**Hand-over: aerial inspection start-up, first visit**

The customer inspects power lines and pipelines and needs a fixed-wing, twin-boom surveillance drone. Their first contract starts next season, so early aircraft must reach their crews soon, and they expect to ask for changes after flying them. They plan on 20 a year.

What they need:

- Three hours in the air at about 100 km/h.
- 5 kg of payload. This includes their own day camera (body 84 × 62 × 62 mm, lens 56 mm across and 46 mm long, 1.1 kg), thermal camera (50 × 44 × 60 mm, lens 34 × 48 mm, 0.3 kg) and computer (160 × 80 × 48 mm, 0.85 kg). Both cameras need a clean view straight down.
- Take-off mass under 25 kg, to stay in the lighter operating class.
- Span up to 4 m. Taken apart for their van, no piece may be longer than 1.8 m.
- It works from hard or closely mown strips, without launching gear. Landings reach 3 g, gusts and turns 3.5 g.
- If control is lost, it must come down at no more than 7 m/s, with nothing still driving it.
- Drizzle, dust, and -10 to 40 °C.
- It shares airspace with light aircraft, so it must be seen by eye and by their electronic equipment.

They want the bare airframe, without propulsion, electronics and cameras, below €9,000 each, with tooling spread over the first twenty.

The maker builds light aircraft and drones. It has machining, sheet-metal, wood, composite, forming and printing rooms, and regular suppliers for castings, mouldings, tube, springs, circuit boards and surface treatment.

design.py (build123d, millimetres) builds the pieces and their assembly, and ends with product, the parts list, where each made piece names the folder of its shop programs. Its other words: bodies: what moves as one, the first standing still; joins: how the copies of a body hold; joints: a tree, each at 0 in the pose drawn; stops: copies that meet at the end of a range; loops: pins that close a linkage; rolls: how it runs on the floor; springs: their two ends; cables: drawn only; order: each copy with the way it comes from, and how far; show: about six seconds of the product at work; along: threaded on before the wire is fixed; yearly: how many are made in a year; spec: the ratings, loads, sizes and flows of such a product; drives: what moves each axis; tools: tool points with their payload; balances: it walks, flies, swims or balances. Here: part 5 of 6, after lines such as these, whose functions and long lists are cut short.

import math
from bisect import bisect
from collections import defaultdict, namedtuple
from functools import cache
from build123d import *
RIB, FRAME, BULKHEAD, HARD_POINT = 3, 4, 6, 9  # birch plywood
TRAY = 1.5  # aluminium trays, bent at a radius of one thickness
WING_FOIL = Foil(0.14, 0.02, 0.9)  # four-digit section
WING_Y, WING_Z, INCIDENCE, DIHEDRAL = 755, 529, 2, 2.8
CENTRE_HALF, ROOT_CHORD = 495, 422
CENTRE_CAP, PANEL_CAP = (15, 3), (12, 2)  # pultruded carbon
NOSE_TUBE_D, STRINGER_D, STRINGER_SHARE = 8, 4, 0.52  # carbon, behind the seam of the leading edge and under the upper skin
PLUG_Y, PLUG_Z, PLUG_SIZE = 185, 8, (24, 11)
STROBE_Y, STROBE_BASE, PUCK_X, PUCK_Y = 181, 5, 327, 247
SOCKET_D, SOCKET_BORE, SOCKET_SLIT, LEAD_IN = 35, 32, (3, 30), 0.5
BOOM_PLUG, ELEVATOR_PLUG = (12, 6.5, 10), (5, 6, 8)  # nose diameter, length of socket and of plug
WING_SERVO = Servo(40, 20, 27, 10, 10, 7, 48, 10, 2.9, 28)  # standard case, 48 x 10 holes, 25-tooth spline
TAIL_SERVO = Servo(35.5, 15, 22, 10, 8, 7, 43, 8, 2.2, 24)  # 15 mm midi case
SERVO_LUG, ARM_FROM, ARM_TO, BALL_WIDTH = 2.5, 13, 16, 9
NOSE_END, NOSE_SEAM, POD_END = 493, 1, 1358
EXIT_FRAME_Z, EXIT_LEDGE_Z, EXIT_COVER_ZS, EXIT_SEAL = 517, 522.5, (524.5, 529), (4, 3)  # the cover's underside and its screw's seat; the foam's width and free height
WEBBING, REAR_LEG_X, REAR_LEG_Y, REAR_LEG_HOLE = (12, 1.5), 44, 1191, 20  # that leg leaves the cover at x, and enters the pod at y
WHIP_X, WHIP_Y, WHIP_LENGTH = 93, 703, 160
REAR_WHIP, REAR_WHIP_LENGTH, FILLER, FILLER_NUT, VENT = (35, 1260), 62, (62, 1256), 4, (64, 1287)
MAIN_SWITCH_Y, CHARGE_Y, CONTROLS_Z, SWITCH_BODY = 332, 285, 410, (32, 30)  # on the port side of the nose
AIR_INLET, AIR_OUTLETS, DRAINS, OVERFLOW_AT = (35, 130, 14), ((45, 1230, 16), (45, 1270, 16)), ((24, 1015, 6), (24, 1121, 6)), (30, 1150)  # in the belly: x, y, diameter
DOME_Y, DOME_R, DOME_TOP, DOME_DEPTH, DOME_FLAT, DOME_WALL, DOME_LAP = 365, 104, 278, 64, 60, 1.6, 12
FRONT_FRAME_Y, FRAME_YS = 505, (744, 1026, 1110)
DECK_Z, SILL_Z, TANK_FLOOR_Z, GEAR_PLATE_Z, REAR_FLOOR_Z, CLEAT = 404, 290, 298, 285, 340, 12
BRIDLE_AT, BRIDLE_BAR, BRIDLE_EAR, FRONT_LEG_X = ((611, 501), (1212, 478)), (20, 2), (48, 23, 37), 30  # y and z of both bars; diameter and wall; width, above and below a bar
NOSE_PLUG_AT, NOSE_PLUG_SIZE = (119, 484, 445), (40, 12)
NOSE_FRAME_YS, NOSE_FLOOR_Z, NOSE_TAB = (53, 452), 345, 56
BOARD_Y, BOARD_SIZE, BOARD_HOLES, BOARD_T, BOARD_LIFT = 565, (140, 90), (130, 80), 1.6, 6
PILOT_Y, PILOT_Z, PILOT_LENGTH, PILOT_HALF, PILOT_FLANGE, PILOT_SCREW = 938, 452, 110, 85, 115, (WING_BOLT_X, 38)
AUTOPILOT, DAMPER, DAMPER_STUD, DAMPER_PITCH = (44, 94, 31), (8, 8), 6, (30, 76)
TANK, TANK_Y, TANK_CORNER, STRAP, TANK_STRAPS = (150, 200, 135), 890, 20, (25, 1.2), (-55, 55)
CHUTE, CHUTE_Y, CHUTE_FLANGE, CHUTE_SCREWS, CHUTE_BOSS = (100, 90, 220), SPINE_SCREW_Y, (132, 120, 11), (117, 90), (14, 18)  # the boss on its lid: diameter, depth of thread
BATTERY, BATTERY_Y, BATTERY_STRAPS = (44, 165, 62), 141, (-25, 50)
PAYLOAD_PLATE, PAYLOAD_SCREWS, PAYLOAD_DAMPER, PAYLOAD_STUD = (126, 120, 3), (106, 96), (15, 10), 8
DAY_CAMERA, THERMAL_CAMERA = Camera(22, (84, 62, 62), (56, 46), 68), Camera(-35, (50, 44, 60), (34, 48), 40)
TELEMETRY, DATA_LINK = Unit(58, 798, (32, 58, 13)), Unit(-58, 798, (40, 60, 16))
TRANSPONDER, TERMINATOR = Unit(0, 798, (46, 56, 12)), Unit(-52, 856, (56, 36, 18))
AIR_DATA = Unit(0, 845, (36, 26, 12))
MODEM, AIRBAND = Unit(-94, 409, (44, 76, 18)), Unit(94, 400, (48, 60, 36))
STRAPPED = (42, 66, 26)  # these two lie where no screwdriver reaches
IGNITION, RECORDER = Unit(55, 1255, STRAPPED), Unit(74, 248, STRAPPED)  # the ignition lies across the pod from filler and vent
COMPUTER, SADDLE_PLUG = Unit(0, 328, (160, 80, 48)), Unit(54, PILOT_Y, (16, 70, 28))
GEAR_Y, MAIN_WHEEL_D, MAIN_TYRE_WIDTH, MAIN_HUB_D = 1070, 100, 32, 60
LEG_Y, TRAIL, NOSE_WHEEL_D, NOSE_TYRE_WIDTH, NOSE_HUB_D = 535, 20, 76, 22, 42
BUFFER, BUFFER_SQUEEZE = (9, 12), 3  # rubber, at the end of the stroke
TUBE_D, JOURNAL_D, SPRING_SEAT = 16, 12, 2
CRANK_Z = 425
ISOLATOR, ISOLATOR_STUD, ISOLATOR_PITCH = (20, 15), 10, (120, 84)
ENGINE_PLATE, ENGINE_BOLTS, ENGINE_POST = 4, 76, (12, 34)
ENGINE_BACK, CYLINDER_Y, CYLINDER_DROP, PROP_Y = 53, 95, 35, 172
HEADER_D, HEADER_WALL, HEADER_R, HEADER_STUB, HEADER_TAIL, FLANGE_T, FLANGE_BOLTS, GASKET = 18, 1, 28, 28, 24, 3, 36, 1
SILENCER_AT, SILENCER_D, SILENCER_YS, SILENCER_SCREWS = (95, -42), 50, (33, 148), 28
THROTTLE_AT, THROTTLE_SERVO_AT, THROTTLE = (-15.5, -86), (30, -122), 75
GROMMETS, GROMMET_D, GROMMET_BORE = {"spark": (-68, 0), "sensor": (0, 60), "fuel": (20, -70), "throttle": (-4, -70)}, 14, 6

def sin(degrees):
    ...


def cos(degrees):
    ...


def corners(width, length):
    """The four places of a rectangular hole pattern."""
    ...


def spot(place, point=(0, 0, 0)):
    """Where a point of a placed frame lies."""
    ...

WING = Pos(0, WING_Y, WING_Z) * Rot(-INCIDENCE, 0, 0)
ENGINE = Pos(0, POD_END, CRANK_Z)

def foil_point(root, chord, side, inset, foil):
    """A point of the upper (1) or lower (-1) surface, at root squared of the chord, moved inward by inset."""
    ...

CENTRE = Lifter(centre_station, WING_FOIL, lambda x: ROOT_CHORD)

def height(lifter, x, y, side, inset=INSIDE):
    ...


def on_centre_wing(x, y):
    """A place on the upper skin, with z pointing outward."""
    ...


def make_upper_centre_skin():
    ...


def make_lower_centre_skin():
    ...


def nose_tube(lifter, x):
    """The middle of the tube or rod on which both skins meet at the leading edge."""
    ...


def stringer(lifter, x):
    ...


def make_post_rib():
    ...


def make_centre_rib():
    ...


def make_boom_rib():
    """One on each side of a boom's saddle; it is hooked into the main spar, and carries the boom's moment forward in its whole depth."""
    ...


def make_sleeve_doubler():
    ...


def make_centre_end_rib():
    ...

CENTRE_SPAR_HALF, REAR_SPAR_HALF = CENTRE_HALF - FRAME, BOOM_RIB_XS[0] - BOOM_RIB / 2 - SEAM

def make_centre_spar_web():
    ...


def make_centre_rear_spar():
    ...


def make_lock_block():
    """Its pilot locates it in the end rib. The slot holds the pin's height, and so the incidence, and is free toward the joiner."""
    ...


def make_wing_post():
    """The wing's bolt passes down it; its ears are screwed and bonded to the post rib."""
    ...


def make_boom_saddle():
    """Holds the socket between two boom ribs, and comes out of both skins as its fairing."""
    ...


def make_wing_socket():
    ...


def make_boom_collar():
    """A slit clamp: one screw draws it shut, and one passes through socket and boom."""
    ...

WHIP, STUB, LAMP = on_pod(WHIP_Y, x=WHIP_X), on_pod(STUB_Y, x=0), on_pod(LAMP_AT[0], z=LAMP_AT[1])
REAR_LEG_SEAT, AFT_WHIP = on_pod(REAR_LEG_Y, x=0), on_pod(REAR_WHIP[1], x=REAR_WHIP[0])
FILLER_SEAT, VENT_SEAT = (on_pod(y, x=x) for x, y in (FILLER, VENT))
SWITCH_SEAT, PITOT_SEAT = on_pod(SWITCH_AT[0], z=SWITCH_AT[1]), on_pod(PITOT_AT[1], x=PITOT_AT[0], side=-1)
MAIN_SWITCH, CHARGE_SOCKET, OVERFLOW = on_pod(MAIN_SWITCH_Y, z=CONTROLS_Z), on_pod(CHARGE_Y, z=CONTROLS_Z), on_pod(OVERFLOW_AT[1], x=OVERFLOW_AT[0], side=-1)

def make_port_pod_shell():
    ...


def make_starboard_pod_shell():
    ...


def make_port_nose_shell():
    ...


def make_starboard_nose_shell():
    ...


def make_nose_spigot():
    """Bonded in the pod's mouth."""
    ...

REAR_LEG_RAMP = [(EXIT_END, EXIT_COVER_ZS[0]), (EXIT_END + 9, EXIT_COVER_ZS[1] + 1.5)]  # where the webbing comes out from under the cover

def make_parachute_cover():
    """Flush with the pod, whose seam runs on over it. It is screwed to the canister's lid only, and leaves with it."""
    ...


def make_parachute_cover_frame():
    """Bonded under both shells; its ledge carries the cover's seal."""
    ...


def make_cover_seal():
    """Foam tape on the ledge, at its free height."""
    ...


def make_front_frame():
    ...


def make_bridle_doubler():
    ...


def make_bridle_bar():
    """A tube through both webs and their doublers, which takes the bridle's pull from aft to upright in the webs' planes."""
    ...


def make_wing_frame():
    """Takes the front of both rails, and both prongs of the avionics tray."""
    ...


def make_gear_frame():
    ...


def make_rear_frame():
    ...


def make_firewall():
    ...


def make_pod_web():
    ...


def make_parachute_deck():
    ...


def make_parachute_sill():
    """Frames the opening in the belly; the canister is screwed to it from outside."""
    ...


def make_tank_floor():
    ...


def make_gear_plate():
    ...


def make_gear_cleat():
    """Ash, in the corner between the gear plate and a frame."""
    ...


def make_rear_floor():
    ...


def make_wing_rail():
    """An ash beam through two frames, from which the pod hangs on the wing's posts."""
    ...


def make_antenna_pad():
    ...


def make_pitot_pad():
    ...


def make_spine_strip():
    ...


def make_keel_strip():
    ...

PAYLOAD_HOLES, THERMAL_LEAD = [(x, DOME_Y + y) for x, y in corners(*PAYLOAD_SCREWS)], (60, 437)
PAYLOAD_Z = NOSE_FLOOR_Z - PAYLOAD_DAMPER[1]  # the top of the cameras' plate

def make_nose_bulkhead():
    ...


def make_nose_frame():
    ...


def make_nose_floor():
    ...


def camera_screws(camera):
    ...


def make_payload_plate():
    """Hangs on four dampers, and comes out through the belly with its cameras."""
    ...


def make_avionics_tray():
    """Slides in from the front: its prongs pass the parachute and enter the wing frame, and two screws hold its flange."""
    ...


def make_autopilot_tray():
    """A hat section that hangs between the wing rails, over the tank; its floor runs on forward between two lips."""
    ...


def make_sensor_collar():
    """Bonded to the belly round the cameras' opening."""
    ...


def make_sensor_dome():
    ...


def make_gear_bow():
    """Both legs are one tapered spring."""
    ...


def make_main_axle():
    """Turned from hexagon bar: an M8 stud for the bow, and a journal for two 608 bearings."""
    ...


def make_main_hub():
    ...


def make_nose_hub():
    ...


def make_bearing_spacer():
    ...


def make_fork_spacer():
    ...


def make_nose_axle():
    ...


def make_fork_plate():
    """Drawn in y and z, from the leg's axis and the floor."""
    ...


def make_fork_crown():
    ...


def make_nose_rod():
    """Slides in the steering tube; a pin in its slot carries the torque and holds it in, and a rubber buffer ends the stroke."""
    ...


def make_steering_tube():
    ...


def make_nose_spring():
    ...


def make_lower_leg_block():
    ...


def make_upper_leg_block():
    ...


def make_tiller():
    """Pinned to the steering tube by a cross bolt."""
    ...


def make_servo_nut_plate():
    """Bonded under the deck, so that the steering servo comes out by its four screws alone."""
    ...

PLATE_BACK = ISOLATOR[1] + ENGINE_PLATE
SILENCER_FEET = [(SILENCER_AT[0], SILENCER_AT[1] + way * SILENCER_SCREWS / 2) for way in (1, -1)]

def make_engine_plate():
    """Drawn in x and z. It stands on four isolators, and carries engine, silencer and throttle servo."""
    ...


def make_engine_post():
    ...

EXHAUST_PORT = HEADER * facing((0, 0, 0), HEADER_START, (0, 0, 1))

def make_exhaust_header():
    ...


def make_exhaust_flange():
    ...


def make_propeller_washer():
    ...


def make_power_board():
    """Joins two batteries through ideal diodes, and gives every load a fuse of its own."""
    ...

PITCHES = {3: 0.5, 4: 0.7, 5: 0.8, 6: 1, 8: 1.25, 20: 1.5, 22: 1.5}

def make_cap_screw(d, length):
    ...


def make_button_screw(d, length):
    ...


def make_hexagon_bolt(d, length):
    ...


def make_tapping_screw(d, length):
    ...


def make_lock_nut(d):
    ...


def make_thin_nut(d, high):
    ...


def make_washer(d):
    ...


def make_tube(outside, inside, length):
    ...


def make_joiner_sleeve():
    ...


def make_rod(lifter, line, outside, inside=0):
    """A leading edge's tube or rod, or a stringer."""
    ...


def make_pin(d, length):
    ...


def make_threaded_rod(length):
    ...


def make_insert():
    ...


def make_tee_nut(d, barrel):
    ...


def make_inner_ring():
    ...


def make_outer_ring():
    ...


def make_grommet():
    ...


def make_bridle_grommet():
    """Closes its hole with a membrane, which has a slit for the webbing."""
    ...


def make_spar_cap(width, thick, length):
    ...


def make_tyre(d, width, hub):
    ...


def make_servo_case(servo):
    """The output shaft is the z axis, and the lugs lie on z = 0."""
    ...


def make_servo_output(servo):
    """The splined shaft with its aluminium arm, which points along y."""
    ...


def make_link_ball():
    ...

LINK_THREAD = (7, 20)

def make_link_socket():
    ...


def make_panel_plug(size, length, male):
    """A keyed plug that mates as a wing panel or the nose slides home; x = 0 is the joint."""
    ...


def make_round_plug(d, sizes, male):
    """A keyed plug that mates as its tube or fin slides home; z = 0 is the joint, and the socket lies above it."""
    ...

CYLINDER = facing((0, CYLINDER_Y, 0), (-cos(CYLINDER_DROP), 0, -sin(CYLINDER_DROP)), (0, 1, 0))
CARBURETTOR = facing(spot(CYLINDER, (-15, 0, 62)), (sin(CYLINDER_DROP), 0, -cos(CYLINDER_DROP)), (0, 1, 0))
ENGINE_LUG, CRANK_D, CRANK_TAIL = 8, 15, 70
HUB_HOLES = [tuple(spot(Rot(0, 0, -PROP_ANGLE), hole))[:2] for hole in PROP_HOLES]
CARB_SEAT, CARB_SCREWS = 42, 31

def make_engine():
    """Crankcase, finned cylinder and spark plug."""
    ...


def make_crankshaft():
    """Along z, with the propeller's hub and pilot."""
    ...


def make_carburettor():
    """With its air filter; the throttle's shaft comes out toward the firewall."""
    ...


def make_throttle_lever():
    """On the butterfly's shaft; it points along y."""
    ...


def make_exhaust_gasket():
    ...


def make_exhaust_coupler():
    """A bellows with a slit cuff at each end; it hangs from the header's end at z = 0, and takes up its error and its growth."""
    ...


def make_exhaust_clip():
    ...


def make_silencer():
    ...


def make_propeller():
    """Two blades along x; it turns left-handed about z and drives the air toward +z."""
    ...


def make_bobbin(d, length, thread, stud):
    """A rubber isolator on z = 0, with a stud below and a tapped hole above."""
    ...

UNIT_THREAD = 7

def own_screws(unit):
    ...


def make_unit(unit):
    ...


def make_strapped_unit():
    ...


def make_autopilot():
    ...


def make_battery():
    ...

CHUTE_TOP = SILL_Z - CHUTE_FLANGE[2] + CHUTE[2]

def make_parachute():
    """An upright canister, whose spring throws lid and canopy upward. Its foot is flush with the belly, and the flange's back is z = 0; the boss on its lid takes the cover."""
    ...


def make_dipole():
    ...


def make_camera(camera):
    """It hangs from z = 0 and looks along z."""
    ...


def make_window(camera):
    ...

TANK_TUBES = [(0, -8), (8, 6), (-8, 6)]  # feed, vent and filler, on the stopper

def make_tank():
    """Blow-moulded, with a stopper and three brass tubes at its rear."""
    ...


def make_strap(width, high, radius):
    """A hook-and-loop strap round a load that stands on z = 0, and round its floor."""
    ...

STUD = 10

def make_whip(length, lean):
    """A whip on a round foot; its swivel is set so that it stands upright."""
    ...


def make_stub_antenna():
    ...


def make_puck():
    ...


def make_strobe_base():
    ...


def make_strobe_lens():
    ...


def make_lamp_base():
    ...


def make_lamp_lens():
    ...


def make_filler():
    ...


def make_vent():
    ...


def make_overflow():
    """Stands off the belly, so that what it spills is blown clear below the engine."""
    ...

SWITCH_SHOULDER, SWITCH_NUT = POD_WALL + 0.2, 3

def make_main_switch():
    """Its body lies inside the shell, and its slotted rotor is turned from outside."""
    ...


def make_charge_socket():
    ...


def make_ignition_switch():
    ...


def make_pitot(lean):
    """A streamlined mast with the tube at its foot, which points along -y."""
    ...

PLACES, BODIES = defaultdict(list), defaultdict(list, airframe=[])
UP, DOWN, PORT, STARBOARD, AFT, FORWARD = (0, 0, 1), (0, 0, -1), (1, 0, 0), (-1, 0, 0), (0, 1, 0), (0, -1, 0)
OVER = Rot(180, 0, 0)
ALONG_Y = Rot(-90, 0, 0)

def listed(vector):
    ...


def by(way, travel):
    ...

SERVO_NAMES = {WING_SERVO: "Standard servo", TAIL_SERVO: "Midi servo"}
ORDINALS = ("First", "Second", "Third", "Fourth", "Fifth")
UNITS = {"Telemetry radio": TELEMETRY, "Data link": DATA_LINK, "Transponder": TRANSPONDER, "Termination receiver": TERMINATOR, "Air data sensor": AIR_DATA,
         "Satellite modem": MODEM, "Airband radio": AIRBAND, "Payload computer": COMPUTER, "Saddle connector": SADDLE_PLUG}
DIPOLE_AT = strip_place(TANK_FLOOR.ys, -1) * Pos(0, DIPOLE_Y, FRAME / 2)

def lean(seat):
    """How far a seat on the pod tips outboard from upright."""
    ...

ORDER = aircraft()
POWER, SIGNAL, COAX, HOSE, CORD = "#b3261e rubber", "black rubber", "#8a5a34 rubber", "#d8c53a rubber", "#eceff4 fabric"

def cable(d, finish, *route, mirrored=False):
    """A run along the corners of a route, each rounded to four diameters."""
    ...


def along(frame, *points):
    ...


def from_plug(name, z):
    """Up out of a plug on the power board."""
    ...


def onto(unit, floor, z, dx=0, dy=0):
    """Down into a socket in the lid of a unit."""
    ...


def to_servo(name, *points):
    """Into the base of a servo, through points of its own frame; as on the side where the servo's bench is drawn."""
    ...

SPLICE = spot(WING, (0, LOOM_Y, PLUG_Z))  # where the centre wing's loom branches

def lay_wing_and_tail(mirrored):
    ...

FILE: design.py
def lay_pod():
    shelf, nose_floor, rear = PILOT_Z + TRAY, NOSE_FLOOR_Z + FRAME, REAR_FLOOR_Z + FRAME
    other = lambda points: [Vector(-p.X, p.Y, p.Z) for p in points]
    pilot_z, pilot_front = shelf + DAMPER[1] + 8, PILOT_Y - AUTOPILOT[1] / 2
    computer_z, camera_z, battery_z = nose_floor + BOARD_LIFT, PAYLOAD_Z - PAYLOAD_PLATE[2], nose_floor + BATTERY[2]
    into_nose_plug = lambda way, dz: [(way * NOSE_PLUG_AT[0], y, NOSE_PLUG_AT[2] + dz) for y in (NOSE_FRAME_YS[1] - 34, NOSE_FRAME_YS[1])]
    from_nose_plug = lambda way, dz, y: [(way * NOSE_PLUG_AT[0], at, NOSE_PLUG_AT[2] + dz) for at in (FRONT_FRAME_Y + BULKHEAD, y)]
    # each battery has a pole of the main switch, and its own contacts in the charge socket and in the port nose connector
    back = -SWITCH_SHOULDER - SWITCH_BODY[1]
    for way, name in ((1, "port battery"), (-1, "starboard battery")):
        cable(5, POWER, (way * 22, 214, battery_z), (way * 22, 214, 452), *along(MAIN_SWITCH, (-10, -way * 7, back - 30), (-4, -way * 7, back)))
        cable(3, POWER, (way * 22, 196, battery_z), (way * 22, 196, 436), *along(CHARGE_SOCKET, (0, -way * 3, -50), (0, -way * 3, -20)))
        cable(5, POWER, *along(MAIN_SWITCH, (-SWITCH_BODY[0] / 2, 0, way * 5 - 17), (-40 - way * 6, 0, way * 5 - 17)), *into_nose_plug(1, way * 8))
        cable(5, POWER, *from_nose_plug(1, way * 8, 534 - way * 3), (114, 534 - way * 3, 501 - way * 3), *from_plug(name, 501 - way * 3)[::-1])
    # payload, through the starboard nose connector; both cameras' leads are long enough to lower their plate out of the belly
    cable(5, POWER, *onto(COMPUTER, computer_z, 460, -66, 10)[::-1], *into_nose_plug(-1, 14))
    cable(5, POWER, *from_nose_plug(-1, 14, 532), (-114, 532, 500), *from_plug("payload", 500)[::-1])
    cable(4, SIGNAL, *onto(COMPUTER, computer_z, 450, -66, 26)[::-1], *into_nose_plug(-1, 5))
    cable(4, SIGNAL, *from_nose_plug(-1, 5, 542), (-118, 580, 502), (-108, 650, 496), (-64, 680, 496), *onto(DATA_LINK, shelf, 494, 8, -16))
    cable(4, SIGNAL, (-30, COMPUTER.y + 40, 378), (-30, 430, 392), (4, 430, 392), (0, DOME_Y + DAY_CAMERA.y, 372), (0, DOME_Y + DAY_CAMERA.y, camera_z))
    lead_z, thermal_y = camera_z - 16, DOME_Y + THERMAL_CAMERA.y
    cable(4, SIGNAL, (THERMAL_CAMERA.size[0] / 2, thermal_y, lead_z), (THERMAL_LEAD[0], thermal_y, lead_z), (*THERMAL_LEAD, lead_z), (*THERMAL_LEAD, 420),
          (30, THERMAL_LEAD[1], 420), (30, 410, 378), (30, COMPUTER.y + 40, 378))
    cable(3, POWER, *onto(COMPUTER, computer_z, 428, 68, 10)[::-1], *onto(AIRBAND, nose_floor, 428))
    # radios and flight controls
    cable(3, POWER, *from_plug("data link", 484), *onto(DATA_LINK, shelf, 484, -8, -16))
    cable(3, POWER, *from_plug("telemetry", 479), (-54, 620, 479), (-54, 758, 479), *onto(TELEMETRY, shelf, 479, 6, -16))
    cable(6, SIGNAL, *from_plug("autopilot", 488), (58, 590, 488), (58, 650, 472), (58, 750, 472), (0, 810, 486), (0, 846, 486), (0, 874, pilot_z), (0, pilot_front, pilot_z))
    for x, unit, dx, z in ((12, TELEMETRY, -6, 481), (-10, TRANSPONDER, -10, 479), (7, AIR_DATA, -8, 479), (-6, TERMINATOR, 20, 484)):
        cable(3, SIGNAL, *onto(unit, shelf, z, dx, 0)[::-1], (x, 866, z), (x, 882, pilot_z), (x, pilot_front, pilot_z))
    cable(3, COAX, *along(STUB, (0, 0, -STUD), (0, 0, -STUD - 40)), *onto(MODEM, nose_floor, 460, -8, 0))
    cable(3, SIGNAL, *onto(MODEM, nose_floor, 431, 8, -24)[::-1], *into_nose_plug(-1, -14))
    cable(3, SIGNAL, *onto(RECORDER, nose_floor, 424, -12, 24)[::-1], (-76, 380, 424), *into_nose_plug(-1, -5))
    cable(5, SIGNAL, *from_nose_plug(-1, -10, 550), (-118, 600, 506), (-104, 650, 506), (-56, 680, 504), (-54, 756, 499),
          (-17, 846, 486), (-17, 876, pilot_z), (-17, pilot_front, pilot_z))  # computer, modem and recorder
    # the centre wing's loom has one connector and a loop of slack, so that it is plugged in before the wing is set down
    saddle_front, saddle_z = SADDLE_PLUG.y - SADDLE_PLUG.size[1] / 2, shelf + 6
    cable(6, SIGNAL, *from_plug("port servos", 488), (72, 630, 488), (64, 740, 484), (46, 836, 478), (57, 876, saddle_z), (57, saddle_front, saddle_z))
    cable(6, SIGNAL, *from_plug("starboard servos", 488), (-72, 630, 488), (-58, 756, 489), (36, 826, 492), (51, 880, saddle_z), (51, saddle_front, saddle_z))
    cable(3, SIGNAL, (AUTOPILOT[0] / 2, PILOT_Y + 20, pilot_z), (SADDLE_PLUG.x - SADDLE_PLUG.size[0] / 2, PILOT_Y + 20, saddle_z + 4))
    cable(8, SIGNAL, (SADDLE_PLUG.x, saddle_front, shelf + 21), (SADDLE_PLUG.x, 785, 498), (-40, 785, 498), (-40, 940, 492), SPLICE)
    cable(2, COAX, *onto(AIRBAND, nose_floor, 470, 14, 10)[::-1], (98, 260, 468), (66, 130, 444), (52, 84, 424))  # the airband radio's wire antenna
    cable(3, COAX, *along(AFT_WHIP, (0, 0, -STUD), (0, 0, -STUD - 44)), (35, 1190, 458), (35, 1130, 470), (-27, 1010, 470), (-27, 880, 481), *onto(TRANSPONDER, shelf, 481, -16, 16))
    cable(3, SIGNAL, *along(WING * on_centre_wing(PUCK_X, PUCK_Y), (0, 0, 0), (0, 0, -18)), *along(WING, (170, 220, 12), (60, 216, 12)), SPLICE)
    cable(3, POWER, *along(WING, (0, STROBE_Y, height(CENTRE, 0, STROBE_Y, 1, 0)), (0, STROBE_Y, 20)), SPLICE)
    cable(3.5, "clear", *other(along(PITOT_SEAT, (0, 0, -STUD), (0, 0, -STUD - 15))), (-70, 765, 312), (-30, 755, 440), (-30, 755, 484), *onto(AIR_DATA, shelf, 484, 8, 4))  # twin bore
    # steering, throttle and the stop circuit
    through = lambda name, *ys: [(GROMMETS[name][0], POD_END + y, CRANK_Z + GROMMETS[name][1]) for y in ys]
    cable(3, SIGNAL, *from_plug("steering", 491), (100, 572, 491), (100, 668, 444), (62, 668, 436), *to_servo("steering", (0, -62, 20), (0, -46, 5.5), (0, -30, 5.5)))
    side_loom = [(112, 660, 486), (112, 700, 420), (112, 1200, 420), (112, 1300, 404), (40, 1312, 376)]
    cable(3, SIGNAL, *from_plug("throttle", 494), (108, 576, 494), *side_loom, *through("throttle", -36, 11),
          *along(ENGINE, *((x, 11, THROTTLE_SERVO_AT[1]) for x in (GROMMETS["throttle"][0], THROTTLE_SERVO_AT[0] - WING_SERVO.output))))
    cable(3, POWER, *from_plug("ignition", 480), (54, 570, 480), (54, 758, 480), *onto(TERMINATOR, shelf, 486, -14, 0))
    cable(3, POWER, *onto(TERMINATOR, shelf, 494, -20, 10)[::-1], (-126, 815, 494), (-126, 790, 420), (-112, 752, 345), *other(along(SWITCH_SEAT, (0, -2, -16))))
    cable(3, POWER, *other(along(SWITCH_SEAT, (0, 2, -16))), (-112, 830, 350), (-112, 1145, 400), *onto(IGNITION, rear, 400, -10, -24))
    cable(3, SIGNAL, *onto(TERMINATOR, shelf, 486, 0, -10)[::-1], (-20, 770, 490), (-20, CHUTE_Y + CHUTE[1] / 2, 490))  # the release's plug is reached from the wing's saddle
    cable(2.5, COAX, *onto(TERMINATOR, shelf, 483, -22, -8)[::-1], (-40, 755, 476), (-40, 755, 440), (-40, 772, 290), *along(DIPOLE_AT, (0, -90, 5), (0, 0, 2)))
    cable(2.5, SIGNAL, *onto(IGNITION, rear, 440, 10, -24)[::-1], (30, 1130, 466), (14, 1030, pilot_z), (14, PILOT_Y + AUTOPILOT[1] / 2, pilot_z))  # the engine's speed
    plug = ENGINE * CYLINDER
    cable(5.5, SIGNAL, *onto(IGNITION, rear, CRANK_Z, -8, 20)[::-1], *through("spark", -40, 34), *along(plug, (-64, 0, 132), (-5.5, 0, 132)))
    cable(2.5, SIGNAL, *onto(IGNITION, rear, 440, 10, 20)[::-1], *through("sensor", -33, 30), *along(ENGINE, (0, 72, 52), (0, 72, 34)))
    # fuel: feed to the carburettor's own pump, vent and filler; the vent on top only lets air in, and what the tank spills goes on to the overflow under the belly
    feed, vent, fill = (Vector(x, TANK_Y + TANK[1] / 2 + 26, TANK_FLOOR_Z + FRAME + TANK[2] / 2 + z) for x, z in TANK_TUBES)
    cable(5, HOSE, feed, feed + by(AFT, 120), *through("fuel", -58, 56), *along(ENGINE * CARBURETTOR, (8, 44, 55), (8, 14, 55)))
    cable(5, HOSE, vent, vent + by(AFT, 40), (0, 1150, 450), *other(along(VENT_SEAT, (0, 0, -50), (0, 0, -18))))
    cable(5, HOSE, *other(along(VENT_SEAT, (-2, 0, -14), (-40, -20, -30))), (OVERFLOW_AT[0], 1170, 420), *along(OVERFLOW, (0, 0, -60), (0, 0, -18)))
    cable(5, HOSE, fill, fill + by(AFT, 40), (-40, 1150, 425), *other(along(FILLER_SEAT, (0, 0, -70), (0, 0, -22))))


def hitch(x, y, z, start):
    """Once round a bridle bar, from an angle that counts from aft over the top."""
    r = (BRIDLE_BAR[0] / 2 + WEBBING[1] * 0.7) / cos(22.5)
    return [(x, y + r * cos(start + 45 * k), z + r * sin(start + 45 * k)) for k in range(8)]

def lay_bridle():
    """Aramid webbing of 10 kN. Two legs of 570 are hitched to the front bar and one of 615 to the rear bar; a soft link on the canister's lid joins them to its riser.
    The rear leg lies over the wing under white tear-off tape, and is unlinked to lift the wing. The tape and the folds of slack on the lid are left out"""
    (front, rear), thick = BRIDLE_AT, WEBBING[1]
    link = (0, CHUTE_Y + 20, CHUTE_TOP + thick)
    for x in (FRONT_LEG_X, -FRONT_LEG_X):
        cable(thick, CORD, link, (x, CHUTE_Y, link[2]), (x, CHUTE_Y - 30, link[2]), *hitch(x, *front, 67.5))
    skin = [spot(WING, (0, *tuple(foil_point(k / 16, ROOT_CHORD, 1, -0.8 * thick, WING_FOIL))[:2])) for k in range(1, 17)]
    over = [(REAR_LEG_X * (REAR_LEG_Y - p.Y) / (REAR_LEG_Y - WING_Y), p.Y, p.Z) for p in skin]
    ramp = [(REAR_LEG_X, y, z) for y, z in ((link[1], link[2]), *REAR_LEG_RAMP, (WING_Y - 3, REAR_LEG_RAMP[1][1] - 1))]
    cable(thick, CORD, link, *ramp, *over, *along(REAR_LEG_SEAT, (0, 0, 6), (0, 0, -8)), *hitch(0, *rear, 157.5))


lay_wing_and_tail(False)
lay_wing_and_tail(True)
lay_pod()
lay_bridle()


# ================================================================ parts list
WHITE = "#eceff4 paint"
MADE = {  # material and finish: pieces
    ("ASA", WHITE): [
        "Upper stabiliser skin", "Lower stabiliser skin", "Stabiliser rear spar", "Flap skin", "Aileron skin", "Elevator skin", "Fin root", "Boom saddle",
        "Left hand tail servo mount", "Right hand tail servo mount", "Parachute cover",
        *(f"{side} {piece}" for side in ("Port", "Starboard") for piece in (
            "pod shell", "nose shell", "flap shell", "aileron shell", "elevator shell",
            "wing tip", "fin", "rudder", "stabiliser tip", "wing servo mount"))],
    ("ASA", "#d3202c paint"): ["Port winglet"],
    ("ASA", "#12a53a paint"): ["Starboard winglet"],
    ("ASA", "#eceff4 plastic"): ["Nose spigot", "Antenna pad", "Pitot pad", "Sensor dome", "Hatch frame", "Port stabiliser hatch frame", "Starboard stabiliser hatch frame",
                                 "Parachute cover frame"],
    ("ASA", "black plastic"): ["Sensor collar"],
    ("plywood", WHITE): ["Upper centre skin", "Lower centre skin", "Panel rear spar", *(f"{side} {face} panel skin" for side in ("Port", "Starboard") for face in ("upper", "lower"))],
    ("plywood", "birch"): [
        "Pod web", "Parachute deck", "Tank floor", "Gear plate", "Rear floor", "Front frame", "Wing frame", "Gear frame", "Rear frame", "Firewall",
        "Spine strip", "Keel strip", "Nose floor", "Nose bulkhead", "Nose frame", "Centre spar web", "Centre rear spar", "Post rib", "Centre rib", "Centre end rib",
        "Root rib", *(f"{rank} panel rib" for rank in ORDINALS), "Tip rib", "Panel spar web", "Pin block", "Sleeve doubler", "Root doubler", "Joiner doubler",
        "Stabiliser rib", "Parachute sill", "Bridle doubler"],
    ("ash", "ash"): ["Wing rail", "Gear cleat"],
    ("aluminium 6061-T6", "aluminium"): [
        "Tail socket", "Wing post", "Lock block", "Main hub", "Nose hub", "Bearing spacer", "Fork spacer", "Fork crown", "Fork plate", "Tiller", "Servo nut plate",
        "Engine plate", "Engine post", "Propeller washer", "Payload plate", "Flap horn", "Aileron horn", "Elevator horn", "Rudder horn"],
    ("aluminium 6061-T6", "#c4202c anodised aluminium"): ["Boom collar"],
    ("aluminium 6061-T6", "#26282c anodised aluminium"): ["Wing socket"],
    ("aluminium 5052-H32", "aluminium"): ["Avionics tray", "Autopilot tray"],
    ("aluminium 7075-T6", "aluminium"): ["Steering tube", "Boom rib", "Bridle bar"],
    ("aluminium 7075-T6", "#3b424c paint"): ["Gear bow"],
    ("alloy steel 42CrMo4", "nickel"): ["Main axle", "Nose rod"],
    ("stainless steel 303", "stainless steel"): ["Nose axle", "Incidence pin"],
    ("stainless steel 304", "stainless steel"): ["Exhaust header", "Exhaust flange"],
    ("spring steel", "zinc steel"): ["Nose spring"],
    ("acetal (POM)", "black plastic"): ["Lower leg block", "Upper leg block"],
    ("FR4", "green"): ["Power board"],
}
STANDARDS = {"Cap screw": "ISO4762", "Button screw": "ISO7380", "Tapping screw": "TAPPING", "Engine screw": "ISO4762", "Gear screw": "ISO4762", "Link screw": "ISO4762",
             "Pin screw": "ISO4762", "Post screw": "ISO4762", "Servo screw": "ISO4762", "Exhaust screw": "ISO4762", "Unit screw": "ISO7380", "Axle screw": "ISO7380", "Isolator bolt": "ISO4017",
             "Lock nut": "ISO10511", "Thin nut": "ISO4035", "Jam nut": "ISO4035", "Washer": "ISO7089", "Pushrod": "ROD"}


def thread(male, d, start, end):
    return {"male": male, "d": d, "pitch": PITCHES[d], "from": listed(start), "to": listed(end)}


def tapped(d, places, depth):
    """Tapped holes that go in against the z of their places."""
    return [thread(False, d, spot(at), spot(at, (0, 0, -depth))) for at in places]


def base_holes(d, points):
    return tapped(d, [Pos(x, y, 0) * OVER for x, y in points], UNIT_THREAD)


def bought(name, finish, material, grams, threads=(), **words):
    return {"bought": name, "finish": finish, "material": material, "grams": grams, **({"threads": list(threads)} if threads else {}), **words}


def carbon(name, grams):
    return bought(name, "#3a3d44 plastic", "carbon fibre", grams)


def boxed_unit(piece, name, grams):
    return {piece: bought(name, "dark grey paint", "aluminium", grams, base_holes(3, own_screws(UNITS[piece])))}


def fitting(name, finish, material, grams, d=8):
    return bought(name, finish, material, grams, [thread(True, d, (0, 0, 0), (0, 0, -STUD))])


def servo_parts(servo, name, grams):
    return {SERVO_NAMES[servo]: bought(name, "#2b2d31 plastic", "aluminium", grams),
            f"{SERVO_NAMES[servo]} arm": bought(name, "aluminium", "aluminium", 6, tapped(3, [Pos(0, servo.arm, ARM_TO)], ARM_TO - ARM_FROM))}


def tee_nut(d, barrel, grams):
    return bought(f"pronged tee nut M{d} x {barrel}", "zinc steel", "steel", grams, [thread(False, d, (0, 0, 1.5), (0, 0, -barrel))])


def bobbin(name, size, d, stud_length, grams):
    return bought(name, "black rubber", "silicone", grams, [thread(True, d, (0, 0, 0), (0, 0, -stud_length)), *tapped(d, [Pos(0, 0, size[1])], 1.5 * d)])


ENGINE_NAME = "two-stroke petrol motor 62 cm3, 3.1 kW at 7500 rpm, with Hall sensor as speed encoder"
CARBURETTOR_NAME = "diaphragm carburettor with air filter"
LINK_NAME, HINGE_NAME = "metal ball link M3", "anodised aluminium flat hinge 30 x 30 with stainless pin and glue holes"
STROBE_NAME, LAMP_NAME = "LED strobe 7.4 V 3 W", "LED navigation lamp 7.4 V 1 W"
ENGINE_THREADS = [*tapped(5, [Pos(x, ENGINE_BACK, z) * ALONG_Y * OVER for x, z in corners(ENGINE_BOLTS, ENGINE_BOLTS)], ENGINE_LUG),
                  *tapped(5, [EXHAUST_PORT * Pos(way * FLANGE_BOLTS / 2, 0, -GASKET) for way in (1, -1)], 13 - GASKET),
                  *tapped(4, [CARBURETTOR * Pos(way * CARB_SCREWS / 2, 0, CARB_SEAT) for way in (1, -1)], 14)]
CRANK_THREADS = tapped(5, [Pos(x, y, PROP_Y) for x, y in HUB_HOLES], 12.5)
BOUGHT = {
    "Insert M4": {"bought": "INSERT M4x8"}, "Stroke pin": {"bought": "ISO2338 4x16"},
    "Bearing inner ring": {"bought": "BEARING 608"}, "Bearing outer ring": {"bought": "BEARING 608"},
    "Tee nut M6": tee_nut(6, 5.5, 5), "Tee nut M5": tee_nut(5, 5.5, 3), "Tee nut M4": tee_nut(4, 3.5, 2),
    "Nylon spacer": bought("nylon spacer 7 x 3.2 x 6", "white plastic", "PA6", 0.2),
    "Grommet": bought("slit rubber grommet 14 x 6 for a 6 mm wall", "black rubber", "rubber FKM", 1.5),
    "Tip dowel": bought("beech dowel 6 x 20", "beech", "beech", 0.4),
    "Boom": carbon("roll-wrapped carbon tube 32 x 1, cut to 881, ends ground to 31.9 h8, chamfered and cross-drilled", 132),
    "Wing joiner": carbon("ground carbon joiner tube 30 x 2 x 608, sold with its sleeve", 165), "Joiner sleeve": carbon("carbon sleeve tube 32 x 30.1 x 308", 44),
    "Centre spar cap": carbon("pultruded carbon strip 15 x 3 x 982", 68), "Panel spar cap": carbon("pultruded carbon strip 12 x 2 x 1132", 42),
    "Centre nose tube": carbon("carbon tube 8 x 0.5 x 980", 18), "Panel nose tube": carbon("carbon tube 8 x 0.5 x 1130", 21),
    "Centre stringer": carbon("carbon tube 4 x 0.5 x 850", 7), "Panel stringer": carbon("carbon tube 4 x 0.5 x 1130", 10),
    "Stabiliser nose rod": bought("ASA rod 4 x 840", "white plastic", "ASA", 11),
    "Nose buffer": bought("rubber buffer 9 x 12, 90 Shore A", "black rubber", "rubber NBR", 1),
    "Bridle grommet": bought("membrane grommet for a 20 mm hole in a 1.5 mm wall, slit", "#eceff4 rubber", "rubber FKM", 1),
    "Cover seal": bought("self-adhesive closed-cell EPDM foam tape 4 x 3 x 465", "black rubber", "foam", 1),
    "Fin spar": carbon("carbon tube 10 x 1 x 290", 13), "Stabiliser spar": carbon("carbon tube 14 x 1 x 876", 55),
    "Main tyre": bought("solid tyre 100 x 32 for a 60 mm rim", "black rubber", "rubber EPDM", 110),
    "Nose tyre": bought("solid tyre 76 x 22 for a 42 mm rim", "black rubber", "rubber EPDM", 50),
    **servo_parts(WING_SERVO, "brushless servo 7.4 V 3.5 N m with steel gears and magnetic encoder", 74),
    **servo_parts(TAIL_SERVO, "brushless midi servo 7.4 V 2.4 N m with steel gears and magnetic encoder", 40),
    "Ball link": bought(LINK_NAME, "aluminium", "aluminium", 2, [thread(False, 3, (0, LINK_THREAD[1], 0), (0, LINK_THREAD[0], 0))]),
    "Link ball": bought(LINK_NAME, "brass", "brass", 1.2),
    "Hinge leaf": bought(HINGE_NAME, "aluminium", "aluminium", 1.5), "Hinge flap": bought(HINGE_NAME, "aluminium", "aluminium", 1.1),
    "Wing plug": bought("keyed six-pole panel plug 15 A", "black plastic", "PA6", 5), "Wing receptacle": bought("keyed six-pole panel socket 15 A", "black plastic", "PA6", 5),
    "Boom plug": bought("keyed six-pole round plug 10 A", "black plastic", "PA6", 7), "Boom receptacle": bought("keyed six-pole round socket 10 A", "black plastic", "PA6", 6),
    "Nose plug": bought("keyed blind-mate plug with four 40 A and twelve signal contacts", "black plastic", "PA6", 20),
    "Nose receptacle": bought("keyed blind-mate socket with four 40 A and twelve signal contacts", "black plastic", "PA6", 18),
    **boxed_unit("Saddle connector", "37-pole socket and plug 7.5 A with jackscrews", 40),
    "Elevator plug": bought("keyed three-pole round plug 5 A", "black plastic", "PA6", 1), "Elevator receptacle": bought("keyed three-pole round socket 5 A", "black plastic", "PA6", 1),
    "Engine": bought(ENGINE_NAME, "aluminium", "aluminium", 1000, ENGINE_THREADS), "Crankshaft": bought(ENGINE_NAME, "steel", "steel", 420, CRANK_THREADS),
    "Carburettor": bought(CARBURETTOR_NAME, "aluminium", "aluminium", 150),
    "Throttle lever": bought(CARBURETTOR_NAME, "zinc steel", "steel", 12, tapped(3, [Pos(0, WING_SERVO.arm, ARM_TO - ARM_FROM)], ARM_TO - ARM_FROM)),
    "Silencer": bought("canister silencer 50 x 115 with 18 mm inlet stub and two feet", "stainless steel", "stainless steel", 200,
                       tapped(5, [Pos(x, PLATE_BACK, z) * ALONG_Y * OVER for x, z in SILENCER_FEET], SILENCER_YS[0] - PLATE_BACK)),
    "Exhaust coupler": bought("stainless bellows coupler 18 x 36 with slit cuffs", "stainless steel", "stainless steel", 14),
    "Exhaust clip": bought("worm-drive hose clip 12-22, stainless", "stainless steel", "stainless steel", 9),
    "Exhaust gasket": bought("graphite exhaust gasket 1 mm with steel core", "dark grey paint", "steel", 3),
    "Propeller": bought("carbon pusher propeller 21 x 12, drilled for four M5", "#1c1c1e plastic", "carbon fibre", 125),
    "Engine isolator": bobbin("silicone bobbin mount 20 x 15, M5", ISOLATOR, 5, ISOLATOR_STUD, 16),
    "Autopilot damper": bobbin("silicone bobbin mount 8 x 8, M3", DAMPER, 3, DAMPER_STUD, 1.5),
    "Payload damper": bobbin("silicone bobbin mount 15 x 10, M4", PAYLOAD_DAMPER, 4, PAYLOAD_STUD, 6),
    "Fuel tank": bought("petrol tank 3.5 l with stopper, weighted pickup and filter", "white plastic", "HDPE", 250),
    "Tank strap": bought("hook-and-loop strap 25 x 650", "black fabric", "fabric", 12, flexible=True),
    "Battery strap": bought("hook-and-loop strap 25 x 400", "black fabric", "fabric", 8, flexible=True),
    "Unit strap": bought("hook-and-loop strap 25 x 200", "black fabric", "fabric", 4, flexible=True),
    "Battery": bought("lithium-ion battery 7.4 V 24 Ah with protection board and thermistor", "#28508c plastic", "PVC", 1100),
    "Parachute": bought("rescue parachute for 30 kg in a canister with spring ejector of 12 m/s, 7.4 V release", WHITE, "PA6", 1100,
                        tapped(4, [Pos(0, 0, EXIT_COVER_ZS[0] - SILL_Z)], CHUTE_BOSS[1])),
    "Autopilot": bought("autopilot 5 V 3 W with two supply inputs, two inertial units, barometer and carrier board", "#e87722 plastic", "aluminium", 75, base_holes(3, corners(*DAMPER_PITCH))),
    **boxed_unit("Telemetry radio", "868 MHz telemetry radio 7.4 V 4 W", 40), **boxed_unit("Data link", "2.4 GHz data link 7.4 V 6 W", 70),
    **boxed_unit("Transponder", "Mode S transponder with ADS-B receiver 5 V 2 W", 55), **boxed_unit("Air data sensor", "air data sensor 5 V 0.2 W", 15),
    **boxed_unit("Termination receiver", "flight termination receiver 7.4 V 1 W with its own protected cell", 70),
    "Termination antenna": bought("self-adhesive 433 MHz dipole antenna 120 x 12", "black plastic", "PET", 3),
    **boxed_unit("Satellite modem", "1.6 GHz satellite modem and tracker 5 V 2 W", 75), "Flight recorder": bought("flight recorder 5 V 1 W", "dark grey paint", "aluminium", 90),
    "Ignition unit": bought("capacitor discharge ignition 7.4 V 5 W", "dark grey paint", "aluminium", 130),
    **boxed_unit("Airband radio", "airband radio and collision warning unit 7.4 V 5 W", 160), **boxed_unit("Payload computer", "fanless payload computer 7.4 V 20 W", 850),
    "Day camera": bought("survey camera 7.4 V 6 W with 35 mm lens", "black paint", "aluminium", 1100, base_holes(4, [(x, 0) for x, _ in camera_screws(DAY_CAMERA)])),
    "Thermal camera": bought("thermal camera 7.4 V 3 W with 25 mm lens", "black paint", "aluminium", 300, base_holes(4, [(x, 0) for x, _ in camera_screws(THERMAL_CAMERA)])),
    "Day window": bought("coated glass window 68 x 2", "clear", "glass", 18), "Thermal window": bought("germanium window 40 x 2", "#30343c plastic", "glass", 13),
    "Whip antenna": fitting("whip antenna 160 with swivel foot", WHITE, "brass", 18), "Transponder antenna": fitting("whip antenna 62 with swivel foot", WHITE, "brass", 12),
    "Stub antenna": fitting("helical satellite antenna 22 x 58", "black plastic", "ASA", 30), "Pitot probe": fitting("pitot-static probe on a mast", "aluminium", "aluminium", 35),
    "Main switch": bought("sealed two-pole rotary battery switch 24 V 2 x 40 A, M22", "black plastic", "PA6", 45, [thread(True, 22, (0, 0, SWITCH_NUT + 1), (0, 0, -SWITCH_SHOULDER))]),
    "Switch nut": bought("thin nut M22 x 1.5", "black plastic", "PA6", 2, tapped(22, [Pos(0, 0, SWITCH_NUT)], SWITCH_NUT)),
    "Charge socket": bought("capped eight-pole charge socket 10 A, M20", "black plastic", "PA6", 14, [thread(True, 20, (0, 0, 0), (0, 0, -12))]),
    "Socket nut": bought("thin nut M20 x 1.5", "black plastic", "PA6", 2, tapped(20, [Pos(0, 0, FILLER_NUT)], FILLER_NUT)),
    "Overflow pipe": fitting("fuel overflow pipe M6 x 30", "aluminium", "aluminium", 3, 6),
    "Tank vent": fitting("tank vent tee M6 with non-return air inlet", "#2b2d31 anodised aluminium", "aluminium", 5, 6), "Ignition switch": fitting("sealed ignition switch 12 V 3 A", "black plastic", "brass", 8, 6),
    "Fuel filler": bought("fuel filler valve M20", WHITE, "aluminium", 25, [thread(True, 20, (0, 0, 0), (0, 0, -12))]),
    "Filler nut": bought("thin nut M20 x 1.5", "aluminium", "aluminium", 4, tapped(20, [Pos(0, 0, FILLER_NUT)], FILLER_NUT)),
    "Navigation receiver": bought("navigation receiver 5 V 0.5 W with antenna and compass", "#23252a plastic", "ASA", 45),
    "Strobe": bought(STROBE_NAME, "aluminium", "aluminium", 12), "Strobe lens": bought(STROBE_NAME, "clear", "PC", 4),
    "Navigation lamp": bought(LAMP_NAME, "#2b2d31 plastic", "ASA", 14), "Lamp lens": bought(LAMP_NAME, "clear", "PC", 6),
}


def parts_list():
    pieces = {name: {"folder": name.lower().replace(" ", "_"), "material": material, "finish": finish} for (material, finish), names in MADE.items() for name in names}
    for name in PLACES:
        kind, _, size = name.split(",")[0].rpartition(" ")
        if kind in STANDARDS:
            pieces[name] = {"bought": f"{STANDARDS[kind]} {size}"}
    return {**pieces, **BOUGHT}


if __name__ == "__main__":
    assembly = Compound(children=[
        *[at * make_pod_web() for at in PLACES["Pod web"]],  # Pod web
        *[at * make_parachute_deck() for at in PLACES["Parachute deck"]],  # Parachute deck
        *[at * make_tank_floor() for at in PLACES["Tank floor"]],  # Tank floor
        *[at * make_gear_plate() for at in PLACES["Gear plate"]],  # Gear plate
        *[at * make_rear_floor() for at in PLACES["Rear floor"]],  # Rear floor
        *[at * make_parachute_sill() for at in PLACES["Parachute sill"]],  # Parachute sill
        *[at * make_tee_nut(6, 5.5) for at in PLACES["Tee nut M6"]],  # Tee nut M6
        *[at * make_wing_frame() for at in PLACES["Wing frame"]],  # Wing frame
        *[at * make_gear_frame() for at in PLACES["Gear frame"]],  # Gear frame
        *[at * make_rear_frame() for at in PLACES["Rear frame"]],  # Rear frame
        *[at * make_gear_cleat() for at in PLACES["Gear cleat"]],  # Gear cleat
        *[at * make_bridle_doubler() for at in PLACES["Bridle doubler"]],  # Bridle doubler
        *[at * make_bridle_bar() for at in PLACES["Bridle bar"]],  # Bridle bar
        *[at * make_wing_rail() for at in PLACES["Wing rail"]],  # Wing rail
        *[at * make_tee_nut(4, 3.5) for at in PLACES["Tee nut M4"]],  # Tee nut M4
        *[at * make_front_frame() for at in PLACES["Front frame"]],  # Front frame
        *[at * make_panel_plug(NOSE_PLUG_SIZE, FRONT_FRAME_Y + BULKHEAD - NOSE_PLUG_AT[1], False) for at in PLACES["Nose receptacle"]],  # Nose receptacle
        *[at * make_firewall() for at in PLACES["Firewall"]],  # Firewall
        *[at * make_tee_nut(5, 5.5) for at in PLACES["Tee nut M5"]],  # Tee nut M5
        *[at * make_bobbin(*ISOLATOR, 5, ISOLATOR_STUD) for at in PLACES["Engine isolator"]],  # Engine isolator
        *[at * make_grommet() for at in PLACES["Grommet"]],  # Grommet
        *[at * make_lower_leg_block() for at in PLACES["Lower leg block"]],  # Lower leg block
        *[at * make_upper_leg_block() for at in PLACES["Upper leg block"]],  # Upper leg block
        *[at * make_washer(4) for at in PLACES["Washer M4"]],  # Washer M4
        *[at * make_cap_screw(4, 55) for at in PLACES["Cap screw M4x55"]],  # Cap screw M4x55
        *[at * make_lock_nut(4) for at in PLACES["Lock nut M4"]],  # Lock nut M4
        *[at * make_fork_crown() for at in PLACES["Fork crown"]],  # Fork crown
        *[at * make_nose_rod() for at in PLACES["Nose rod"]],  # Nose rod
        *[at * make_fork_plate() for at in PLACES["Fork plate"]],  # Fork plate
        *[at * make_cap_screw(4, 40) for at in PLACES["Cap screw M4x40"]],  # Cap screw M4x40
        *[at * make_nose_hub() for at in PLACES["Nose hub"]],  # Nose hub
        *[at * make_inner_ring() for at in PLACES["Bearing inner ring"]],  # Bearing inner ring
        *[at * make_outer_ring() for at in PLACES["Bearing outer ring"]],  # Bearing outer ring
        *[at * make_bearing_spacer() for at in PLACES["Bearing spacer"]],  # Bearing spacer
        *[at * make_tyre(NOSE_WHEEL_D, NOSE_TYRE_WIDTH, NOSE_HUB_D) for at in PLACES["Nose tyre"]],  # Nose tyre
        *[at * make_nose_axle() for at in PLACES["Nose axle"]],  # Nose axle
        *[at * make_fork_spacer() for at in PLACES["Fork spacer"]],  # Fork spacer
        *[at * make_cap_screw(5, 45) for at in PLACES["Cap screw M5x45"]],  # Cap screw M5x45
        *[at * make_lock_nut(5) for at in PLACES["Lock nut M5"]],  # Lock nut M5
        *[at * make_nose_spring() for at in PLACES["Nose spring"]],  # Nose spring
        *[at * make_steering_tube() for at in PLACES["Steering tube"]],  # Steering tube
        *[at * make_pin(*BUFFER) for at in PLACES["Nose buffer"]],  # Nose buffer
        *[at * make_washer(10) for at in PLACES["Washer M10"]],  # Washer M10
        *[at * make_pin(4, TUBE_D) for at in PLACES["Stroke pin"]],  # Stroke pin
        *[at * make_tiller() for at in PLACES["Tiller"]],  # Tiller
        *[at * make_cap_screw(4, 30) for at in PLACES["Cap screw M4x30"]],  # Cap screw M4x30
        *[at * make_servo_nut_plate() for at in PLACES["Servo nut plate"]],  # Servo nut plate
        *[at * make_servo_case(WING_SERVO) for at in PLACES["Standard servo"]],  # Standard servo
        *[at * make_servo_output(WING_SERVO) for at in PLACES["Standard servo arm"]],  # Standard servo arm
        *[at * make_cap_screw(3, 10) for at in PLACES["Servo screw M3x10, thread lock"]],  # Servo screw M3x10, thread lock
        *[at * make_threaded_rod(40) for at in PLACES["Pushrod M3x40"]],  # Pushrod M3x40
        *[at * make_thin_nut(3, 1.5) for at in PLACES["Jam nut M3"]],  # Jam nut M3
        *[at * make_link_socket() for at in PLACES["Ball link"]],  # Ball link
        *[at * make_link_ball() for at in PLACES["Link ball"]],  # Link ball
        *[at * make_cap_screw(3, 12) for at in PLACES["Link screw M3x12, thread lock"]],  # Link screw M3x12, thread lock
        *[at * make_cap_screw(3, 16) for at in PLACES["Link screw M3x16, thread lock"]],  # Link screw M3x16, thread lock
        *[at * make_parachute() for at in PLACES["Parachute"]],  # Parachute
        *[at * make_parachute_cover_frame() for at in PLACES["Parachute cover frame"]],  # Parachute cover frame
        *[at * make_cover_seal() for at in PLACES["Cover seal"]],  # Cover seal
        *[at * make_parachute_cover() for at in PLACES["Parachute cover"]],  # Parachute cover
        *[at * make_bridle_grommet() for at in PLACES["Bridle grommet"]],  # Bridle grommet
        *[at * make_button_screw(4, 20) for at in PLACES["Button screw M4x20, nylon patch"]],  # Button screw M4x20, nylon patch
        *[at * make_button_screw(4, 10) for at in PLACES["Button screw M4x10, nylon patch"]],  # Button screw M4x10, nylon patch
        *[at * make_spine_strip() for at in PLACES["Spine strip"]],  # Spine strip
        *[at * make_keel_strip() for at in PLACES["Keel strip"]],  # Keel strip
        *[at * make_dipole() for at in PLACES["Termination antenna"]],  # Termination antenna
        *[at * make_port_pod_shell() for at in PLACES["Port pod shell"]],  # Port pod shell
        *[at * make_whip(WHIP_LENGTH, lean(WHIP)) for at in PLACES["Whip antenna"]],  # Whip antenna
        *[at * make_thin_nut(8, 4) for at in PLACES["Thin nut M8"]],  # Thin nut M8
        *[at * make_lamp_base() for at in PLACES["Navigation lamp"]],  # Navigation lamp
        *[at * make_lamp_lens() for at in PLACES["Lamp lens"]],  # Lamp lens
        *[at * make_whip(REAR_WHIP_LENGTH, lean(AFT_WHIP)) for at in PLACES["Transponder antenna"]],  # Transponder antenna
        *[at * make_overflow() for at in PLACES["Overflow pipe"]],  # Overflow pipe
        *[at * make_starboard_pod_shell() for at in PLACES["Starboard pod shell"]],  # Starboard pod shell
        *[at * make_filler() for at in PLACES["Fuel filler"]],  # Fuel filler
        *[at * make_thin_nut(20, FILLER_NUT) for at in PLACES["Filler nut"]],  # Filler nut
        *[at * make_vent() for at in PLACES["Tank vent"]],  # Tank vent
        *[at * make_thin_nut(6, 3) for at in PLACES["Thin nut M6"]],  # Thin nut M6
        *[at * make_ignition_switch() for at in PLACES["Ignition switch"]],  # Ignition switch
        *[at * make_pitot_pad() for at in PLACES["Pitot pad"]],  # Pitot pad
        *[at * make_pitot(lean(PITOT_SEAT)) for at in PLACES["Pitot probe"]],  # Pitot probe
        *[at * make_nose_spigot() for at in PLACES["Nose spigot"]],  # Nose spigot
        *[at * make_insert() for at in PLACES["Insert M4"]],  # Insert M4
        *[at * make_button_screw(4, 8) for at in PLACES["Button screw M4x8, nylon patch"]],  # Button screw M4x8, nylon patch
        *[at * make_strapped_unit() for at in PLACES["Ignition unit"]],  # Ignition unit
        *[at * make_strap(STRAPPED[0], STRAPPED[2], 1) for at in PLACES["Unit strap"]],  # Unit strap
        *[at * make_gear_bow() for at in PLACES["Gear bow"]],  # Gear bow
        *[at * make_main_axle() for at in PLACES["Main axle"]],  # Main axle
        *[at * make_lock_nut(8) for at in PLACES["Lock nut M8"]],  # Lock nut M8
        *[at * make_main_hub() for at in PLACES["Main hub"]],  # Main hub
        *[at * make_tyre(MAIN_WHEEL_D, MAIN_TYRE_WIDTH, MAIN_HUB_D) for at in PLACES["Main tyre"]],  # Main tyre
        *[at * make_washer(5) for at in PLACES["Washer M5"]],  # Washer M5
        *[at * make_button_screw(5, 10) for at in PLACES["Axle screw M5x10, thread lock"]],  # Axle screw M5x10, thread lock
        *[at * make_cap_screw(6, 20) for at in PLACES["Gear screw M6x20, thread lock"]],  # Gear screw M6x20, thread lock
        *[at * make_tank() for at in PLACES["Fuel tank"]],  # Fuel tank
        *[at * make_strap(TANK[0], TANK[2], TANK_CORNER) for at in PLACES["Tank strap"]],  # Tank strap
        *[at * make_engine() for at in PLACES["Engine"]],  # Engine
        *[at * make_crankshaft() for at in PLACES["Crankshaft"]],  # Crankshaft
        *[at * make_carburettor() for at in PLACES["Carburettor"]],  # Carburettor
        *[at * make_throttle_lever() for at in PLACES["Throttle lever"]],  # Throttle lever
        *[at * make_cap_screw(4, 50) for at in PLACES["Engine screw M4x50, thread lock"]],  # Engine screw M4x50, thread lock
        *[at * make_exhaust_gasket() for at in PLACES["Exhaust gasket"]],  # Exhaust gasket
        *[at * make_exhaust_flange() for at in PLACES["Exhaust flange"]],  # Exhaust flange
        *[at * make_exhaust_header() for at in PLACES["Exhaust header"]],  # Exhaust header
        *[at * make_cap_screw(5, 12) for at in PLACES["Exhaust screw M5x12, high-temperature thread lock"]],  # Exhaust screw M5x12, high-temperature thread lock
        *[at * make_engine_post() for at in PLACES["Engine post"]],  # Engine post
        *[at * make_engine_plate() for at in PLACES["Engine plate"]],  # Engine plate
        *[at * make_cap_screw(5, 45) for at in PLACES["Engine screw M5x45, thread lock"]],  # Engine screw M5x45, thread lock
        *[at * make_exhaust_coupler() for at in PLACES["Exhaust coupler"]],  # Exhaust coupler
        *[at * make_exhaust_clip() for at in PLACES["Exhaust clip"]],  # Exhaust clip
        *[at * make_silencer() for at in PLACES["Silencer"]],  # Silencer
        *[at * make_cap_screw(5, 16) for at in PLACES["Exhaust screw M5x16, high-temperature thread lock"]],  # Exhaust screw M5x16, high-temperature thread lock
        *[at * make_cap_screw(3, 8) for at in PLACES["Servo screw M3x8, thread lock"]],  # Servo screw M3x8, thread lock
        *[at * make_propeller() for at in PLACES["Propeller"]],  # Propeller
        *[at * make_propeller_washer() for at in PLACES["Propeller washer"]],  # Propeller washer
        *[at * make_cap_screw(5, 35) for at in PLACES["Engine screw M5x35, thread lock"]],  # Engine screw M5x35, thread lock
        *[at * make_hexagon_bolt(5, 10) for at in PLACES["Isolator bolt M5x10, thread lock"]],  # Isolator bolt M5x10, thread lock
        *[at * make_avionics_tray() for at in PLACES["Avionics tray"]],  # Avionics tray
        *[at * make_unit(TELEMETRY) for at in PLACES["Telemetry radio"]],  # Telemetry radio
        *[at * make_button_screw(3, 6) for at in PLACES["Unit screw M3x6, thread lock"]],  # Unit screw M3x6, thread lock
        *[at * make_unit(DATA_LINK) for at in PLACES["Data link"]],  # Data link
        *[at * make_unit(TRANSPONDER) for at in PLACES["Transponder"]],  # Transponder
        *[at * make_unit(TERMINATOR) for at in PLACES["Termination receiver"]],  # Termination receiver
        *[at * make_unit(AIR_DATA) for at in PLACES["Air data sensor"]],  # Air data sensor
        *[at * make_button_screw(3, 16) for at in PLACES["Button screw M3x16"]],  # Button screw M3x16
        *[at * make_tube(7, 3.2, BOARD_LIFT) for at in PLACES["Nylon spacer"]],  # Nylon spacer
        *[at * make_power_board() for at in PLACES["Power board"]],  # Power board
        *[at * make_lock_nut(3) for at in PLACES["Lock nut M3"]],  # Lock nut M3
        *[at * make_autopilot() for at in PLACES["Autopilot"]],  # Autopilot
        *[at * make_bobbin(*DAMPER, 3, DAMPER_STUD) for at in PLACES["Autopilot damper"]],  # Autopilot damper
        *[at * make_autopilot_tray() for at in PLACES["Autopilot tray"]],  # Autopilot tray
        *[at * make_unit(SADDLE_PLUG) for at in PLACES["Saddle connector"]],  # Saddle connector
        *[at * make_button_screw(3, 5) for at in PLACES["Unit screw M3x5, thread lock"]],  # Unit screw M3x5, thread lock
        *[at * make_button_screw(4, 25) for at in PLACES["Button screw M4x25, nylon patch"]],  # Button screw M4x25, nylon patch
        *[at * make_nose_floor() for at in PLACES["Nose floor"]],  # Nose floor
        *[at * make_nose_bulkhead() for at in PLACES["Nose bulkhead"]],  # Nose bulkhead
        *[at * make_nose_frame() for at in PLACES["Nose frame"]],  # Nose frame
        *[at * make_bobbin(*PAYLOAD_DAMPER, 4, PAYLOAD_STUD) for at in PLACES["Payload damper"]],  # Payload damper
        *[at * make_panel_plug(NOSE_PLUG_SIZE, NOSE_PLUG_AT[1] - NOSE_FRAME_YS[1], True) for at in PLACES["Nose plug"]],  # Nose plug
        *[at * make_unit(COMPUTER) for at in PLACES["Payload computer"]],  # Payload computer
        *[at * make_button_screw(3, 16) for at in PLACES["Unit screw M3x16, thread lock"]],  # Unit screw M3x16, thread lock
        *[at * make_unit(MODEM) for at in PLACES["Satellite modem"]],  # Satellite modem
        *[at * make_button_screw(3, 10) for at in PLACES["Unit screw M3x10, thread lock"]],  # Unit screw M3x10, thread lock
        *[at * make_unit(AIRBAND) for at in PLACES["Airband radio"]],  # Airband radio
        *[at * make_port_nose_shell() for at in PLACES["Port nose shell"]],  # Port nose shell
        *[at * make_main_switch() for at in PLACES["Main switch"]],  # Main switch
        *[at * make_thin_nut(22, SWITCH_NUT) for at in PLACES["Switch nut"]],  # Switch nut
        *[at * make_charge_socket() for at in PLACES["Charge socket"]],  # Charge socket
        *[at * make_thin_nut(20, FILLER_NUT) for at in PLACES["Socket nut"]],  # Socket nut
        *[at * make_starboard_nose_shell() for at in PLACES["Starboard nose shell"]],  # Starboard nose shell

        *[at * make_sensor_collar() for at in PLACES["Sensor collar"]],  # Sensor collar
        *[at * make_antenna_pad() for at in PLACES["Antenna pad"]],  # Antenna pad
        *[at * make_stub_antenna() for at in PLACES["Stub antenna"]],  # Stub antenna
        *[at * make_battery() for at in PLACES["Battery"]],  # Battery
        *[at * make_strap(2 * BATTERY[0] + 1, BATTERY[2], 1) for at in PLACES["Battery strap"]],  # Battery strap
        *[at * make_strapped_unit() for at in PLACES["Flight recorder"]],  # Flight recorder
        *[at * make_payload_plate() for at in PLACES["Payload plate"]],  # Payload plate
        *[at * make_camera(DAY_CAMERA) for at in PLACES["Day camera"]],  # Day camera
        *[at * make_button_screw(4, 8) for at in PLACES["Unit screw M4x8, thread lock"]],  # Unit screw M4x8, thread lock
        *[at * make_camera(THERMAL_CAMERA) for at in PLACES["Thermal camera"]],  # Thermal camera
        *[at * make_sensor_dome() for at in PLACES["Sensor dome"]],  # Sensor dome
        *[at * make_window(DAY_CAMERA) for at in PLACES["Day window"]],  # Day window
        *[at * make_window(THERMAL_CAMERA) for at in PLACES["Thermal window"]],  # Thermal window
        *[at * make_tapping_screw(2.2, 6.5) for at in PLACES["Tapping screw 2.2x6.5"]],  # Tapping screw 2.2x6.5
        *[at * make_lower_centre_skin() for at in PLACES["Lower centre skin"]],  # Lower centre skin
        *[at * make_spar_cap(*CENTRE_CAP, 2 * CENTRE_SPAR_HALF) for at in PLACES["Centre spar cap"]],  # Centre spar cap
        *[at * make_centre_spar_web() for at in PLACES["Centre spar web"]],  # Centre spar web
        *[at * make_centre_rear_spar() for at in PLACES["Centre rear spar"]],  # Centre rear spar
        *[at * make_rod(CENTRE, nose_tube, NOSE_TUBE_D, NOSE_TUBE_D - 1) for at in PLACES["Centre nose tube"]],  # Centre nose tube
        *[at * make_rod(CENTRE, stringer, STRINGER_D, STRINGER_D - 1) for at in PLACES["Centre stringer"]],  # Centre stringer
        *[at * make_post_rib() for at in PLACES["Post rib"]],  # Post rib
        *[at * make_centre_rib() for at in PLACES["Centre rib"]],  # Centre rib
        *[at * make_boom_rib() for at in PLACES["Boom rib"]],  # Boom rib
        *[at * make_centre_end_rib() for at in PLACES["Centre end rib"]],  # Centre end rib
        *[at * make_sleeve_doubler() for at in PLACES["Sleeve doubler"]],  # Sleeve doubler
        *[at * make_boom_saddle() for at in PLACES["Boom saddle"]],  # Boom saddle
        *[at * make_wing_socket() for at in PLACES["Wing socket"]],  # Wing socket
        *[at * make_round_plug(SOCKET_BORE - 0.2, BOOM_PLUG, False) for at in PLACES["Boom receptacle"]],  # Boom receptacle
        *[at * make_joiner_sleeve() for at in PLACES["Joiner sleeve"]],  # Joiner sleeve
        *[at * make_lock_block() for at in PLACES["Lock block"]],  # Lock block
        *[at * make_panel_plug(PLUG_SIZE, 14, False) for at in PLACES["Wing receptacle"]],  # Wing receptacle
        *[at * make_wing_post() for at in PLACES["Wing post"]],  # Wing post
        *[at * make_cap_screw(4, 16) for at in PLACES["Post screw M4x16, thread lock"]],  # Post screw M4x16, thread lock
        *[at * make_upper_centre_skin() for at in PLACES["Upper centre skin"]],  # Upper centre skin
        *[at * make_strobe_base() for at in PLACES["Strobe"]],  # Strobe
        *[at * make_strobe_lens() for at in PLACES["Strobe lens"]],  # Strobe lens
        *[at * make_puck() for at in PLACES["Navigation receiver"]],  # Navigation receiver
        *[at * make_cap_screw(6, 55) for at in PLACES["Cap screw M6x55, nylon patch"]],  # Cap screw M6x55, nylon patch
        *[at * make_boom_collar() for at in PLACES["Boom collar"]],  # Boom collar
